Our laboratory customers hang overhead stirrers and dispersers on upright stand columns, and the light clamps they use now slip or need a spanner.
We want a heavy boss head clamp to join the machine's level arm to the column.

1. Columns are plain round, 25 to 36 mm, usually 34 mm. Arms are plain round, 5 to 21 mm, usually 16 mm. They must cross at 90 degrees, within 1 degree.
2. Rod ends are often blocked. The clamp must go on the column from the side, and the arm must be laid in from above and rest there while the user tightens it.
3. Height and swing are set together, reach and roll together, and neither setting may disturb the other. No tools and no more than 100 N of hand force. Each handle must turn fully with both rods fitted, and sweep no more than 65 mm from its screw's axis.
4. On the usual rods it carries a 100 N machine with its weight 150 mm from the column. It must also hold a 300 N proof load straight down a 34 mm column.
5. Neither rod may turn in the clamp under 4 N m.
6. Duty: readjusted about five times a day for five years.
7. Indoors, 5 to 40 °C, wiped with water, detergent or 70% ethanol. Rods may be dry or damp.
8. Complete mass no more than 500 g.
9. 10,000 a year, at a works cost of no more than 8 euros each, tooling spread over three years.

We have sawing, turning, milling, presswork, welding and an assembly bench. Regular suppliers cover moulded plastics and rubber, castings in several metals, extrusions, forgings, springs, fasteners, heat treatment, plating and painting.

# The design

**What the clamp has to resist**

The machine's weight gives 100 N × 0.15 m = 15 N m, trying to tip the arm about a horizontal line square to it. Both seats must take that moment. Sliding down the column (300 N) and turning (4 N m) are resisted by friction, which I take as 0.15. The hand may give only 100 N, so screws must turn a modest torque into a large thrust.

**Two jaws back to back**

One screw squeezing both rods would be cheapest, but loosening it for height would also free the arm. So each rod gets its own jaw.

The arm jaw could sit on the outside of the bridge that reaches round the column. That puts a 21 mm arm at least 19 + 36 + 10.5 = 65.5 mm from the column's axis. Back to back, with both screws on one line, the axes of the largest rods are 44 mm apart, and only about 7.7 mm of metal lies between the roots of the two seats. I choose back to back.

**The column seat**

The column lies in a 100 degree V, and the screw pushes from a lug opposite. Between the V's lip and the lug there are 37.4 mm, so a 36 mm column enters sideways with about 1.4 mm to spare.

The V is 62 mm long. At 3.4 kN of thrust each flank pushes sideways with 1.43 kN. Over a half length of 30 mm the pair resists 2 × 1.43 × 30 = 86 N m, and the flanks begin to lift at a third of that, about 29 N m. A V only as long as the lug is wide, 31 mm, would begin to lift at about 14 N m, under the load.

**An arm seat for 5 to 21 mm**

The arm's slot opens upward. Its inner wall is an unequal V, with the upper flank at 65 degrees and the lower at 36 degrees from the screw's axis. The upper flank overhangs the arm, so a tightened arm cannot lift out.

The arm must ride up the lower flank even when dry. It sticks once friction reaches tan((90 − 36)/2) = 0.51. Equal 50 degree flanks would stick at 0.36, which dry rods may reach.

The floor lies 6 mm below the screw's axis. Arms up to 16 mm then seat on both flanks, and thicker ones wedge between floor and upper flank. To seat a 21 mm arm on both flanks the floor would have to drop to 7.6 mm. A 5 mm arm would then lie with its centre 5.1 mm down, beyond the screw's 4 mm radius, and the screw would run over it. I keep the thin arms.

**Thrust, thread and handle**

With a 16 mm arm the flanks push up and down with about 0.35 of the thrust each, 13 mm either side of the middle. At 3.4 kN that resists 2 × 0.35 × 3.4 × 13 = 31 N m, twice the load. The flanks begin to lift at a third of that, about 10 N m, so the arm gives a little at full load. A wider barrel would cure this but add mass.

On a greased M8 thread this thrust needs 3.4 kN × (0.83 + 0.34) mm = 4 N m, for thread and tip friction. A 55 mm lever gripped at 45 mm asks for 89 N. The thread's lead angle of 3.2 degrees is well under its friction angle, so it holds where it is set.

A 21 mm arm bears on the tip's edge, 3.4 mm off centre. The M8 root then sees 436 MPa of bending and 104 MPa of compression, 540 MPa in all. Class 8.8 yields at 640, which leaves too little for a strong hand, so the screw must be of class 12.9, which yields at 1080. An M6 root would see about 950 MPa, too near even that.

**Body: iron or aluminium, cast or cut**

The body holds roughly 105 cm³. In aluminium that is about 280 g; in iron it would be about 750 g and break the mass limit alone. An extrusion would give the column V free, but every arm slot would need milling, and a tall V would make the bridge equally tall.

A gravity die casting puts metal where it works and forms both seats without milling, which serves the cost aim. Pressure die casting loses because the barrel is 31 mm across: such thick sections trap porosity and then blister in heat treatment.

The alloy is A356 in the T6 temper, yield about 185 MPa. The bridge is 36 mm deep and tapers to a thin back edge. Its inner face carries 33 MPa of bending and 6 of tension. I estimate about 100 MPa at the blends, still to be tested. As cast, the alloy would yield near there, so the temper is required.

Under the arm slot the barrel runs out to a keel 28 mm below the axis, giving about 50 MPa at the floor with the thickest arm, before the corner's effect. The plain round barrel would leave 9.5 mm there and about 160 MPa, too much once the R6 corner raises it.

**What the die asks**

The die parts on the plane of the screws. Outer faces have 2 to 2.5 degrees of draft. The seats stay straight, since a column would rock on a V drafted both ways from its middle. The casting therefore lies about 2 degrees askew in the die so that they draw. Two small slides form the overhanging arm V. Both threads are drilled and tapped in one jig, and the body is tumbled and powder coated with the threads plugged.

The column thread is 15 mm long. Taking half of it as metal in shear, 3,400 / (π × 7.2 × 15 × 0.5) = 20 MPa, so strength asks for no steel insert; wear over five years of daily use is to be tested. The arm thread runs through a collar and is about 24 mm long.

**One lever for both ends**

The bridge reaches 55 mm from the column screw, as far as the lever does. A blade level with the lug would trap fingers against it. A long hollow hub therefore carries the blade about 30 mm clear. The hub's 24 mm bore passes over the 22 mm collar, so the longer arm thread costs no length.

The same lever and screw fit both ends, so one mould makes 20,000 a year. The lever is PA6-GF30, injection moulded round the screw's head, which saves a fixing. The screws are bought: ISO 4017 M8 × 80, in the model still class 8.8 and zinc plated. Class 12.9 must replace it, with a zinc flake coat, since electroplating could make so hard a steel brittle.

**Assembly**

1. Inspect the casting and gauge both threads.
2. Mould a lever round each screw.
3. Grease the threads, keeping tips and seats dry.
4. Run one screw into the lug and one into the collar.
5. Try the smallest and largest gauge rods.

**Check against the brief**

The model that follows lacks the class 12.9 screws, and the keeper, the rougher coat on the arm's flanks, the thicker blends, the screw stops and the printed warning named below. All six must be made before its release.

1. Rod ranges: all seat at the drawn sizes, but whether tolerances use up the 0.9 mm of travel left on the thinnest arm has to be worked out. Squareness within 1 degree: to be tested on first castings.
2. Side and top entry: met, with 1.4 mm to spare at the column and a slot mouth of 24 mm for a 21 mm arm. Resting while it is tightened: missed; the floor carries the arm's weight, but an overhung machine must be steadied by hand. A keeper closed by hand over the slot must hold the arm's tail down against 100 N × (150 − 13) mm / 26 mm = 530 N, yet let a 5 mm arm rise into the V as it is tightened, from 3.5 mm below the screw's axis to 0.3 mm above; its mass and cost have to be worked out.
3. Separate setting without tools: met. Hand force 89 N, sweep 55 mm, full turns: met.
4. Tipping: held by calculation, 31 N m at the arm and 86 at the column against 15, but the arm's flanks begin to lift at about 10, so its sag is to be tested against the 1 degree, and the barrel widened if it sags further. Proof load: met, 1.2 kN of grip. Friction on the coated seats is to be tested.
5. Turning: met by calculation on all columns and on arms from 8 mm, at a friction of 0.15. A 7 mm arm holds only just 4 N m, too little margin on an assumed friction. Missed below that; a 5 mm arm holds 2.9 N m. The flanks need a rougher coat with a friction of more than 0.26, as 3.4 kN × 2.5 mm × (0.15 + 1.25 × 0.26) = 4 N m, yet below 0.51 when dry; this is to be tested.
6. Five years' duty: to be tested, mainly thread wear.
7. Environment: materials suit it; the coating and the ink of the printed warning are to be tested.
8. Mass: 434 g within 4% as drawn, so 451 g at most. Keeper, screw stops, thicker blends and any wider barrel must fit in the 49 g left; this has to be worked out.
9. Cost: not costed. Piece prices, bench time and tooling spread over 30,000 clamps have to be added up against the 8 euros. Cast seats, one lever mould and standard screws serve it.

Weak spots, which stay open:
- Arms from 19 mm up load the tip's edge and must not be tightened beyond 4 N m. The class 12.9 screw begins to yield at 4 × 1080 / 540 = 8 N m, or 178 N at the grip, where class 8.8 would at 4.7 N m, or 105 N; whether a strong hand reaches 178 N has to be measured.
- I estimate that the blends begin to yield near 7 N m with the usual rods, which a strong hand can reach. They must be thickened to bear such a hand's hardest turn, which has to be measured. The arm slot is to be tested with the thickest arms.
- On the thinnest rods only 1.3 mm (column) and 0.9 mm (arm) of travel remain before the hub lands. If tolerances can use that up, the hub's mouth must be cut back. At the arm this adds less than 0.5 mm before the tip meets the lower flank; if that is too little, the tolerances must be tightened.
- Nothing stops a screw from being wound right out. Each needs a stop that still lets the largest rod pass.
- Only friction holds the machine, so it must be supported before either screw is loosened. A warning must say so, which the coater is to print in two-part ink on the upper slope of the bridge: "Support the machine before loosening either screw."

design.py (build123d, millimetres) builds the pieces and their assembly, and ends with product, the parts list, where each made piece names the folder of its shop programs. Its other words: bodies: what moves as one, the first standing still; joins: how the copies of a body hold; joints: a tree, each at 0 in the pose drawn; stops: copies that meet at the end of a range; order: each copy with the way it comes from, and how far; show: about six seconds of the product at work; stands: false if it is held, hung or bolted down; mounted: what a wall, door or bench holds; carries: the load of its use; yearly: how many are made in a year; spec: the ratings, loads, sizes and flows of such a product.

FILE: design.py
"""Boss head clamp: joins a stand column of 25 to 36 to an arm of 5 to 21, at right angles."""
from math import asin, atan2, cos, hypot, radians, sin, tan

from build123d import *


# Screws: ISO 4017 M8x80, class 8.8, zinc plated, in ISO metric threads
THREAD, PITCH, TIP_CHAMFER = 8, 1.25, 0.6
SCREW_LENGTH, HEAD_FLATS, HEAD_HEIGHT = 80, 13, 5.3
COUNTERSINK = 9

# Body: x along the screws from the apex of the column V, z along the column. Both seats are cast straight and square.
CAST_DRAFT, PLATE_DRAFT, CAST_EDGE, CAST_CORNER = 2.5, 2, 1, 2
V_HALF_ANGLE, V_FLANK, V_LENGTH, V_ROOT, V_WALL = 50, 23.5, 62, 2.5, 6
LUG_D, LUG_OUTER, LUG_INNER, LUG_CORNER = 31, -68, -52.5, 11
BRIDGE_END, BRIDGE_INNER, BRIDGE_BACK, BRIDGE_EDGE, BRIDGE_CORNER, BRIDGE_BLEND = 3.5, 19, 55, 6, 16, 4
BARREL_D, BARREL_END, BARREL_BLEND, COLLAR_D = 31, 51.5, 3, 22
COLLAR_END = 63
KEEL_DEPTH, KEEL_EDGE = 28, 5  # the barrel's underside runs out to a keel, which carries the arm screw's force past the slot

# Arm slot: an arm of 5 to 16 rides up the lower flank into the V, also when dry; a thicker one is wedged between floor and upper flank
SLOT_APEX_X, SLOT_APEX_Z, UPPER_FLANK, LOWER_FLANK = 6.3, -0.5, 65, 36  # the flanks in degrees from the screw's axis
SLOT_FLOOR = -6  # keeps the thinnest arm up in front of the screw's tip
SLOT_WALL, SLOT_CORNER, SLOT_EDGE = 38, 6, 1.5
SLOT_ROOT = 2.4  # under the radius of the thinnest arm
SLOT_FOOT = SLOT_APEX_X + (SLOT_APEX_Z - SLOT_FLOOR) / tan(radians(LOWER_FLANK))

# Lever: z along its screw from the mouth of the hub, x along the blade
MOULD_DRAFT, CORE_DRAFT, LEVER_EDGE, CORE_EDGE, LEVER_WALL, RIB = 1, 0.7, 0.8, 0.6, 2.5, 2
HUB_D, HUB_BORE, MOUTH_EDGE = 30, 24, 0.4
BLADE_LENGTH, BLADE_TIP, BLADE_RISE = 55, 6.5, 14.5  # the rise in degrees
BLADE_ROOT_Z, KNEE_X, KNEE_Z, KNEE_ROUND, TIP_Z = 26, 15.5, 52.5, 10, 50.5
STRIP_FROM, STRIP_TO, STRIP_WIDTH, STRIP_HEIGHT = 1, 49, 3.5, 1.2
POCKETS, POCKET_PITCH, POCKET_START, POCKET_END = 5, 7, 16, 52
BOSS_D, BOSS_FLOOR, HUB_RIBS, HUB_RIB = 19, 4, 6, 2.6  # round the screw's head inside the hub, with a rib behind each corner
SHUT_OFF_D = 11  # the mould seals on the head's bearing face, clear of the thread
SCREW_REACH = 40.5  # from the mouth of the hub to the tip: the hub lands just before the tip would touch the arm V
HEAD_Z = SCREW_LENGTH - SCREW_REACH
KNEE_PLANE, KNEE_D = Plane.XY.offset(KNEE_Z), HUB_D + 2 * KNEE_Z * tan(radians(MOULD_DRAFT))

# Setting: each hub's distance from the body, and each blade's angle from +y
COLUMN_GAP, COLUMN_ANGLE = 2, 208
ARM_GAP, ARM_ANGLE = 7.5, -5
AXIS_Z = V_LENGTH / 2
FAR = 100  # beyond any piece


def teardrop(d, length, tip):
    """A circle about the origin, drawn out along x to a blunt tip."""
    lean = asin(d / 2 / hypot(length, tip / 2)) - atan2(tip / 2, length)
    x, y = d / 2 * sin(lean), d / 2 * cos(lean)
    with BuildSketch() as outline:
        with BuildLine():
            Polyline((x, -y), (length, -tip / 2), (length, tip / 2), (x, y))
            ThreePointArc((x, y), (-d / 2, 0), (x, -y))
        make_face()
    return outline.sketch


def on_flank(along, behind=0, side=1):
    """A point so far along a flank of the column V, and so far behind its face."""
    a = radians(V_HALF_ANGLE)
    return behind * sin(a) - along * cos(a), side * (behind * cos(a) + along * sin(a))


def upright_edge(part, x, y):
    return part.edges().filter_by(lambda e: abs((e % 0.5).Z) > 0.9).sort_by_distance((x, y, 0))[0]


def v_plate():
    """The plate that carries the column V, with the V still filled."""
    back = (V_WALL / sin(radians(V_HALF_ANGLE)), 0)
    lips, tips = [[on_flank(V_FLANK, behind, side) for side in (-1, 1)] for behind in (-V_WALL, V_WALL)]
    with BuildPart() as plate:
        with BuildSketch():
            Polygon(lips[0], tips[0], back, tips[1], lips[1], align=None)
        extrude(amount=V_LENGTH / 2)
        draft(plate.faces().filter_by(Axis.Z, reverse=True), Plane.XY, PLATE_DRAFT)
        fillet(upright_edge(plate, *back), V_ROOT + V_WALL)
        fillet([upright_edge(plate, *tip) for tip in tips], CAST_CORNER)
        mirror(about=Plane.XY)
    return plate.part


def bridge_and_lug():
    """Bridge and lug, blended into the V plate, with stock on their inner faces."""
    plate, stock_x, stock_y = v_plate(), LUG_INNER + LUG_CORNER, BRIDGE_INNER - V_WALL
    with BuildPart() as bridge:
        with BuildSketch():
            Polygon((LUG_OUTER, -LUG_D), (stock_x, -LUG_D), (stock_x, stock_y), (-stock_y, stock_y), (0, 0),
                    (BRIDGE_END, 0), (BRIDGE_END, BRIDGE_BACK), (LUG_OUTER, BRIDGE_BACK), align=None)
        extrude(amount=LUG_D)
        draft(bridge.faces().filter_by(Axis.Z, reverse=True), Plane.XY, CAST_DRAFT)
        fillet([upright_edge(bridge, x, BRIDGE_BACK) for x in (LUG_OUTER, BRIDGE_END)], CAST_CORNER)
        mirror(about=Plane.XY)
        with BuildSketch(Plane.YZ):
            add(teardrop(LUG_D, BRIDGE_BACK + CAST_EDGE, BRIDGE_EDGE))
        extrude(amount=FAR, both=True, mode=Mode.INTERSECT)
        slopes = bridge.faces().filter_by(GeomType.PLANE).filter_by(lambda f: abs(f.normal_at().Z) > 0.9)
        fillet(slopes.edges().filter_by(lambda e: e.center().Y > BRIDGE_INNER), CAST_EDGE)
        add(plate)
        fillet(bridge.edges(Select.NEW).filter_by(lambda e: e.center().X > CAST_EDGE - BRIDGE_INNER), BRIDGE_BLEND)
    return bridge.part


def barrel_half(section, way):
    """Barrel and collar above the parting (way 1) or below it (way -1)."""
    collar = Circle(COLLAR_D / 2)
    with BuildPart() as half:
        for shape, end in ((section, BARREL_END), (collar, COLLAR_END)):
            with BuildSketch(Plane((end, 0, 0), x_dir=(0, 0, way), z_dir=(1, 0, 0))):
                add(shape)
                split(bisect_by=Plane.YZ)
            extrude(amount=-end - V_FLANK)
        draft(half.faces().filter_by(Axis.X).sort_by(Axis.X)[-2:], Plane((0, 0, 0), z_dir=(0, 0, way)), CAST_DRAFT)
        fillet(half.edges().filter_by(lambda e: e.center().X > SLOT_WALL and abs(e.center().Z) > CAST_EDGE), CAST_EDGE)
    return half.part


def barrel_and_collar():
    """The barrel with its keel and collar, blended into the V plate."""
    with BuildSketch() as keeled:
        add(teardrop(BARREL_D, KEEL_DEPTH, KEEL_EDGE))
        fillet(keeled.vertices().group_by(Axis.X)[-1], CAST_CORNER)
    plate, halves = v_plate(), [barrel_half(Circle(BARREL_D / 2), 1), barrel_half(keeled.sketch, -1)]
    with BuildPart() as barrel:
        add(halves)
        with BuildSketch(Plane.XY.offset(-FAR / 2)):
            with Locations((V_WALL / 2, 0)):
                Polygon(on_flank(FAR, side=-1), (0, 0), on_flank(FAR), align=None)
        extrude(amount=FAR, mode=Mode.SUBTRACT)
        add(plate)
        fillet(barrel.edges(Select.NEW), BARREL_BLEND)
    return barrel.part


def column_jaw():
    """The room for the column: a straight V, and the drafted inner faces of bridge and lug."""
    corner, mouth = on_flank(BRIDGE_INNER / sin(radians(V_HALF_ANGLE))), on_flank(2 * V_FLANK, side=-1)
    with BuildPart() as jaw:
        with BuildSketch():
            Polygon((LUG_INNER, mouth[1]), mouth, (0, 0), corner, (LUG_INNER, BRIDGE_INNER), align=None)
        extrude(amount=V_LENGTH / 2 + CAST_EDGE)
        draft([jaw.faces().sort_by(Axis.X)[0], jaw.faces().sort_by(Axis.Y)[-1]], Plane.XY, -CAST_DRAFT)
        for at, radius in (((LUG_INNER, BRIDGE_INNER), LUG_CORNER), (corner, BRIDGE_CORNER), ((0, 0), V_ROOT)):
            fillet(upright_edge(jaw, *at), radius)
        mirror(about=Plane.XY)
    return jaw.part


def arm_slot():
    """The room for the arm: the overhanging upper flank, the lower flank, the floor, and the wall that carries the screw."""
    top = SLOT_APEX_X + (BARREL_D - SLOT_APEX_Z) / tan(radians(UPPER_FLANK))
    with BuildPart() as slot:
        with BuildSketch(Plane.XZ) as side:
            Polygon((top, BARREL_D), (SLOT_APEX_X, SLOT_APEX_Z), (SLOT_FOOT, SLOT_FLOOR), (SLOT_WALL, SLOT_FLOOR), (SLOT_WALL, BARREL_D), align=None)
            fillet(side.vertices().group_by(Axis.Y)[0], SLOT_CORNER)
            fillet(side.vertices().sort_by(Axis.X)[0], SLOT_ROOT)
        extrude(amount=BARREL_D, both=True)
    return slot.part


def body_casting():
    """The body before its threads are cut."""
    bridge, barrel, jaw, slot = bridge_and_lug(), barrel_and_collar(), column_jaw(), arm_slot()
    with BuildPart() as casting:
        add(bridge)
        add(barrel)
        fillet(upright_edge(casting, BRIDGE_END, BARREL_D / 2), BARREL_BLEND)
        add(jaw, mode=Mode.SUBTRACT)
        levels = casting.edges().group_by(Axis.Z)
        fillet(casting.edges(Select.NEW) + levels[0] + levels[-1], CAST_EDGE)
        add(slot, mode=Mode.SUBTRACT)
        fillet(casting.edges(Select.NEW), SLOT_EDGE)
    return casting.part


def make_body():
    casting = body_casting()
    with BuildPart() as body:
        add(casting)
        for mouth, way, depth in ((LUG_OUTER, -1, LUG_INNER - LUG_OUTER), (COLLAR_END, 1, COLLAR_END - SLOT_WALL)):
            with Locations(Plane((mouth, 0, 0), z_dir=(way, 0, 0))):
                CounterSinkHole(THREAD / 2, COUNTERSINK / 2, depth + SLOT_CORNER, 90)
    return body.part


def under_back(lift=0):
    """All that lies under the lever's kinked outer face, with that face raised by lift."""
    rise, fall = tan(radians(BLADE_RISE)), (KNEE_Z - TIP_Z) / (BLADE_LENGTH - KNEE_X)
    with BuildPart() as room:
        with BuildSketch(Plane.XZ) as side:
            with Locations((KNEE_X, KNEE_Z + lift)):
                Polygon((-FAR, -2 * FAR), (FAR, -2 * FAR), (FAR, -FAR * fall), (0, 0), (-FAR, -FAR * rise), align=None)
            fillet(side.vertices().sort_by(Axis.Y)[-1], KNEE_ROUND + lift)
        extrude(amount=FAR, both=True)
    return room.part


def make_screw():
    with BuildPart() as screw:
        with BuildSketch():
            RegularPolygon(HEAD_FLATS / 2, 6, major_radius=False)
        extrude(amount=HEAD_HEIGHT)
        with BuildSketch():
            Circle(THREAD / 2)
        extrude(amount=-SCREW_LENGTH)
        chamfer(screw.edges().sort_by(Axis.Z)[0], TIP_CHAMFER)
    return screw.part


def top_rim(part):
    """The edges round the faces that look up."""
    tops = part.faces().filter_by(lambda f: f.normal_at().Z > 0.9)
    return [e for e in tops.edges() if sum(e in f.edges() for f in tops) == 1]


def blade_pockets():
    """The pockets between the cross ribs in the blade's inner face."""
    blade, ceiling = teardrop(KNEE_D, BLADE_LENGTH, BLADE_TIP), under_back(-LEVER_WALL)
    with BuildPart() as pockets:
        with BuildSketch(Plane.XY.offset(BLADE_ROOT_Z)):
            add(blade)
            offset(amount=-LEVER_WALL)
            split(bisect_by=Plane.YZ.offset(POCKET_END), keep=Keep.BOTTOM)
            split(bisect_by=Plane.YZ.offset(POCKET_START / 2))
        extrude(amount=KNEE_Z - BLADE_ROOT_Z, taper=CORE_DRAFT)
        with BuildSketch(KNEE_PLANE):
            Circle(POCKET_START)
            with Locations([(POCKET_END + RIB / 2 - k * POCKET_PITCH, 0) for k in range(1, POCKETS)]):
                Rectangle(RIB, HUB_D)
        extrude(amount=-KNEE_Z, taper=CORE_DRAFT, mode=Mode.SUBTRACT)
        fillet(pockets.edges().filter_by(lambda e: abs((e % 0.5).Z) > 0.9), LEVER_EDGE)
        add(ceiling, mode=Mode.INTERSECT)
        fillet(top_rim(pockets), CORE_EDGE)
    return pockets.part


def hub_hollow():
    """The bore that passes over the collar, round the ribbed boss that holds the screw's head."""
    ceiling, lean = under_back(-LEVER_WALL), tan(radians(2 * MOULD_DRAFT))
    boss_z = HEAD_Z - BOSS_FLOOR
    with BuildPart() as hollow:
        with BuildSketch():
            Circle(HUB_BORE / 2)
        extrude(amount=KNEE_Z, taper=CORE_DRAFT)
        add(ceiling, mode=Mode.INTERSECT)
        with BuildSketch(Plane.XZ):
            Polygon((0, HEAD_Z), (SHUT_OFF_D / 2, HEAD_Z), (SHUT_OFF_D / 2 + BOSS_FLOOR * lean, boss_z),
                    (BOSS_D / 2, boss_z), (BOSS_D / 2 + (KNEE_Z - boss_z) * lean, KNEE_Z), (0, KNEE_Z), align=None)
        revolve(axis=Axis.Z, mode=Mode.SUBTRACT)
        fillet(hollow.faces().sort_by(Axis.Z)[-1].edges(), CORE_EDGE)
        with BuildSketch(KNEE_PLANE):
            with PolarLocations(HUB_BORE / 2, HUB_RIBS):
                Rectangle(HUB_D - HUB_BORE, HUB_RIB)
        extrude(amount=boss_z + CORE_EDGE - KNEE_Z, taper=CORE_DRAFT, mode=Mode.SUBTRACT)
    return hollow.part


def make_lever():
    blade, back, strip_top = teardrop(KNEE_D, BLADE_LENGTH, BLADE_TIP), under_back(), under_back(STRIP_HEIGHT)
    hollows = [blade_pockets(), hub_hollow(), Pos(0, 0, HEAD_Z) * make_screw()]
    with BuildPart() as strip:
        with BuildSketch(Plane.XY.offset(HEAD_Z + HEAD_HEIGHT)):
            with Locations(((STRIP_FROM + STRIP_TO) / 2, 0)):
                RectangleRounded(STRIP_TO - STRIP_FROM, STRIP_WIDTH, LEVER_EDGE)
        extrude(amount=KNEE_Z + 2 * STRIP_HEIGHT - HEAD_Z - HEAD_HEIGHT, taper=MOULD_DRAFT)
        add(strip_top, mode=Mode.INTERSECT)
    with BuildPart() as lever:
        with BuildSketch(KNEE_PLANE):
            add(blade)
        extrude(amount=-KNEE_Z, taper=MOULD_DRAFT)
        split(bisect_by=Plane.XY.offset(BLADE_ROOT_Z).rotated((0, -BLADE_RISE, 0)))
        with BuildSketch(KNEE_PLANE):
            Circle(KNEE_D / 2)
        extrude(amount=-KNEE_Z, taper=MOULD_DRAFT)
        add(back, mode=Mode.INTERSECT)
        fillet(top_rim(lever), LEVER_EDGE)
        fillet(lever.edges().group_by(Axis.Z)[0], MOUTH_EDGE)
        add(strip.part)
        for hollow in hollows:
            add(hollow, mode=Mode.SUBTRACT)
    return lever.part


def hub_place(x, way, angle):
    return Pos(x, 0, AXIS_Z) * Rot(angle, 0, 0) * Location(Plane((0, 0, 0), x_dir=(0, 1, 0), z_dir=(way, 0, 0)))


COLUMN_HUB = hub_place(LUG_OUTER - COLUMN_GAP, -1, COLUMN_ANGLE)
ARM_HUB = hub_place(BARREL_END + ARM_GAP, 1, ARM_ANGLE)

if __name__ == "__main__":
    body, lever, screw = make_body(), make_lever(), make_screw()
    assembly = Compound(children=[
        Location((0, 0, AXIS_Z)) * body,  # Body-1
        COLUMN_HUB * lever,  # Lever-1
        COLUMN_HUB * Location((0, 0, HEAD_Z)) * screw,  # Screw-1
        ARM_HUB * lever,  # Lever-2
        ARM_HUB * Location((0, 0, HEAD_Z)) * screw,  # Screw-2
    ])

# Work: where each screw's tip stands as drawn, and where it meets the usual rods
COLUMN_D, ARM_D = 34, 16
COLUMN_TIP, ARM_TIP = LUG_OUTER - COLUMN_GAP + SCREW_REACH, BARREL_END + ARM_GAP - SCREW_REACH
COLUMN_SEATED = -COLUMN_D / 2 * (1 + 1 / sin(radians(V_HALF_ANGLE))) - COLUMN_TIP
ARM_SEATED = ARM_TIP - SLOT_APEX_X - ARM_D / 2 * (1 + cos(radians(UPPER_FLANK - LOWER_FLANK) / 2) / sin(radians(UPPER_FLANK + LOWER_FLANK) / 2))
COLUMN_OPEN, ARM_OPEN = -20, -19  # screw travel that lets the largest rod pass
FREE_TORQUE, TORQUE, BREAKAWAY = 25, 4000, 2600  # N mm
COLUMN_WIND_UP, ARM_WIND_UP = 60, 35  # degrees from first touch to tight: the arm jaw is the stiffer
TIP_FORCE, CLAMP_WEIGHT, STIRRER_WEIGHT = 3400, 4.1, 45  # N; the tip force at that torque and a friction of 0.15
GRIP = Location((BLADE_LENGTH - 10, 0, TIP_Z - 6))


def turned(travel):
    return round(360 * travel / PITCH)


def screw_joint(rod, way, mouth, gap, engaged):
    """With no rod in the jaw a lever runs in until its hub lands on the body, and out until its screw leaves the thread.
    The thread locks itself."""
    return {"name": f"{rod} screw", "type": "screw", "on": "body", "moves": f"{rod} lever", "at": [mouth, 0, AXIS_Z],
            "axis": [way, 0, 0], "pitch": PITCH, "range": [-turned(engaged), turned(gap)], "comes_out": True}


def screw_acts(rod, n, hub, opened, seated, wind_up):
    """Opening a jaw, tightening it on its rod, and easing it by half a turn to shift the rod."""
    wide, touch = turned(opened), turned(seated)
    tight = touch + wind_up
    moves = (("open", ["grease"], [[0, FREE_TORQUE], [wide, FREE_TORQUE]]),
             ("tighten", ["grease", f"{rod} under the tip"], [[wide, FREE_TORQUE], [touch, FREE_TORQUE], [tight, TORQUE]]),
             ("ease", ["grease", f"{rod} under the tip"], [[tight, BREAKAWAY], [touch, FREE_TORQUE], [tight - 180, FREE_TORQUE]]))
    return [{"act": f"{verb} {rod} screw", "joint": f"{rod} screw", "from": curve[0][0], "to": curve[-1][0],
             "grip": f"Lever-{n}", "at": list((hub * GRIP).position), "hold": "Body-1",
             "by": [[f"Screw-{n}", "Body-1"], *by], "curve": curve, "source": "worked"} for verb, by, curve in moves]


open_column, tighten_column, ease_column = screw_acts("column", 1, COLUMN_HUB, COLUMN_OPEN, COLUMN_SEATED, COLUMN_WIND_UP)
open_arm, tighten_arm, ease_arm = screw_acts("arm", 2, ARM_HUB, ARM_OPEN, ARM_SEATED, ARM_WIND_UP)
put_on_column = {"act": "lift onto the column", "mate": "stand column", "from": 0, "to": 40, "grip": "Body-1",
                 "at": [LUG_OUTER / 2, (BRIDGE_INNER + BRIDGE_BACK) / 2, AXIS_Z], "by": ["weight"],
                 "curve": [[0, CLAMP_WEIGHT], [40, CLAMP_WEIGHT]], "source": "worked"}
lay_in_arm = {"act": "lay the arm in its slot", "mate": "stirrer arm", "from": 0, "to": 25, "hold": "Body-1",
              "at": [SLOT_WALL - ARM_D, 0, AXIS_Z], "by": ["weight of the stirrer on its arm"],
              "curve": [[0, STIRRER_WEIGHT], [25, STIRRER_WEIGHT]], "source": "usual weight of an overhead stirrer"}

product = {
    "name": "Boss head clamp",
    "yearly": 10000,
    "pieces": {
        "Body": {"folder": "body", "material": "aluminium A356", "finish": "#566d78 paint"},  # in the T6 temper
        "Lever": {"folder": "lever", "material": "PA6-GF30", "finish": "#526d72 plastic"},
        "Screw": {"bought": f"ISO4017 M{THREAD}x{SCREW_LENGTH}", "finish": "zinc steel"},
    },
    "bodies": {"body": ["Body-1"], "column lever": ["Lever-1", "Screw-1"], "arm lever": ["Lever-2", "Screw-2"]},
    "joins": [["Lever-1", "Screw-1", "overmould"], ["Lever-2", "Screw-2", "overmould"]],
    "joints": [screw_joint("column", 1, LUG_OUTER, COLUMN_GAP, COLUMN_TIP - LUG_OUTER),
               screw_joint("arm", -1, COLLAR_END, ARM_GAP, COLLAR_END - ARM_TIP)],
    "stops": [{"joint": "column screw", "at": turned(COLUMN_GAP), "between": ["Lever-1", "Body-1"]},
              {"joint": "arm screw", "at": turned(ARM_GAP), "between": ["Lever-2", "Body-1"]}],
    "order": [  # a lever isn't pushed on but moulded round its screw, and the pair is then screwed in
        {"put": ["Body-1"]},
        {"group": "column lever", "steps": [{"put": ["Screw-1"]}, {"put": ["Lever-1"], "from": [-1, 0, 0], "travel": SCREW_LENGTH}]},
        {"put": ["@column lever"], "from": [-1, 0, 0], "travel": SCREW_REACH},
        {"group": "arm lever", "steps": [{"put": ["Screw-2"]}, {"put": ["Lever-2"], "from": [1, 0, 0], "travel": SCREW_LENGTH}]},
        {"put": ["@arm lever"], "from": [1, 0, 0], "travel": SCREW_REACH + ARM_GAP},
    ],
    "show": [
        {"move": {"column screw": turned(COLUMN_OPEN), "arm screw": turned(ARM_OPEN)}, "seconds": 2.5},
        {"move": {"column screw": turned(COLUMN_GAP / 2)}, "seconds": 2},
        {"move": {"arm screw": turned(ARM_GAP / 2)}, "seconds": 2},
    ],
    "stands": False,
    "mounted": ["Body-1"],  # it hangs on a stand column, not drawn, between the V and the tip of Screw-1
    "carries": [{"on": ["Body-1"], "newtons": 300}],  # the proof load against slipping down the column
    "spec": {
        "grams": 434,
        "range_c": [5, 40],
        "wetted": [],
        "meets": ["water", "ethanol"],
        "mates": [],
        "loads": [{"joint": f"{rod} screw", "newton_metres": TORQUE / 1000} for rod in ("column", "arm")]
                 + [{"on": f"Screw-{n}", "newtons": TIP_FORCE, "way": [way, 0, 0], "at": [tip, 0, AXIS_Z]}
                    for n, way, tip in ((1, -1, COLUMN_TIP), (2, 1, ARM_TIP))],
        "acts": [open_column, put_on_column, tighten_column, open_arm, lay_in_arm, tighten_arm, ease_column, ease_arm],
    },
}
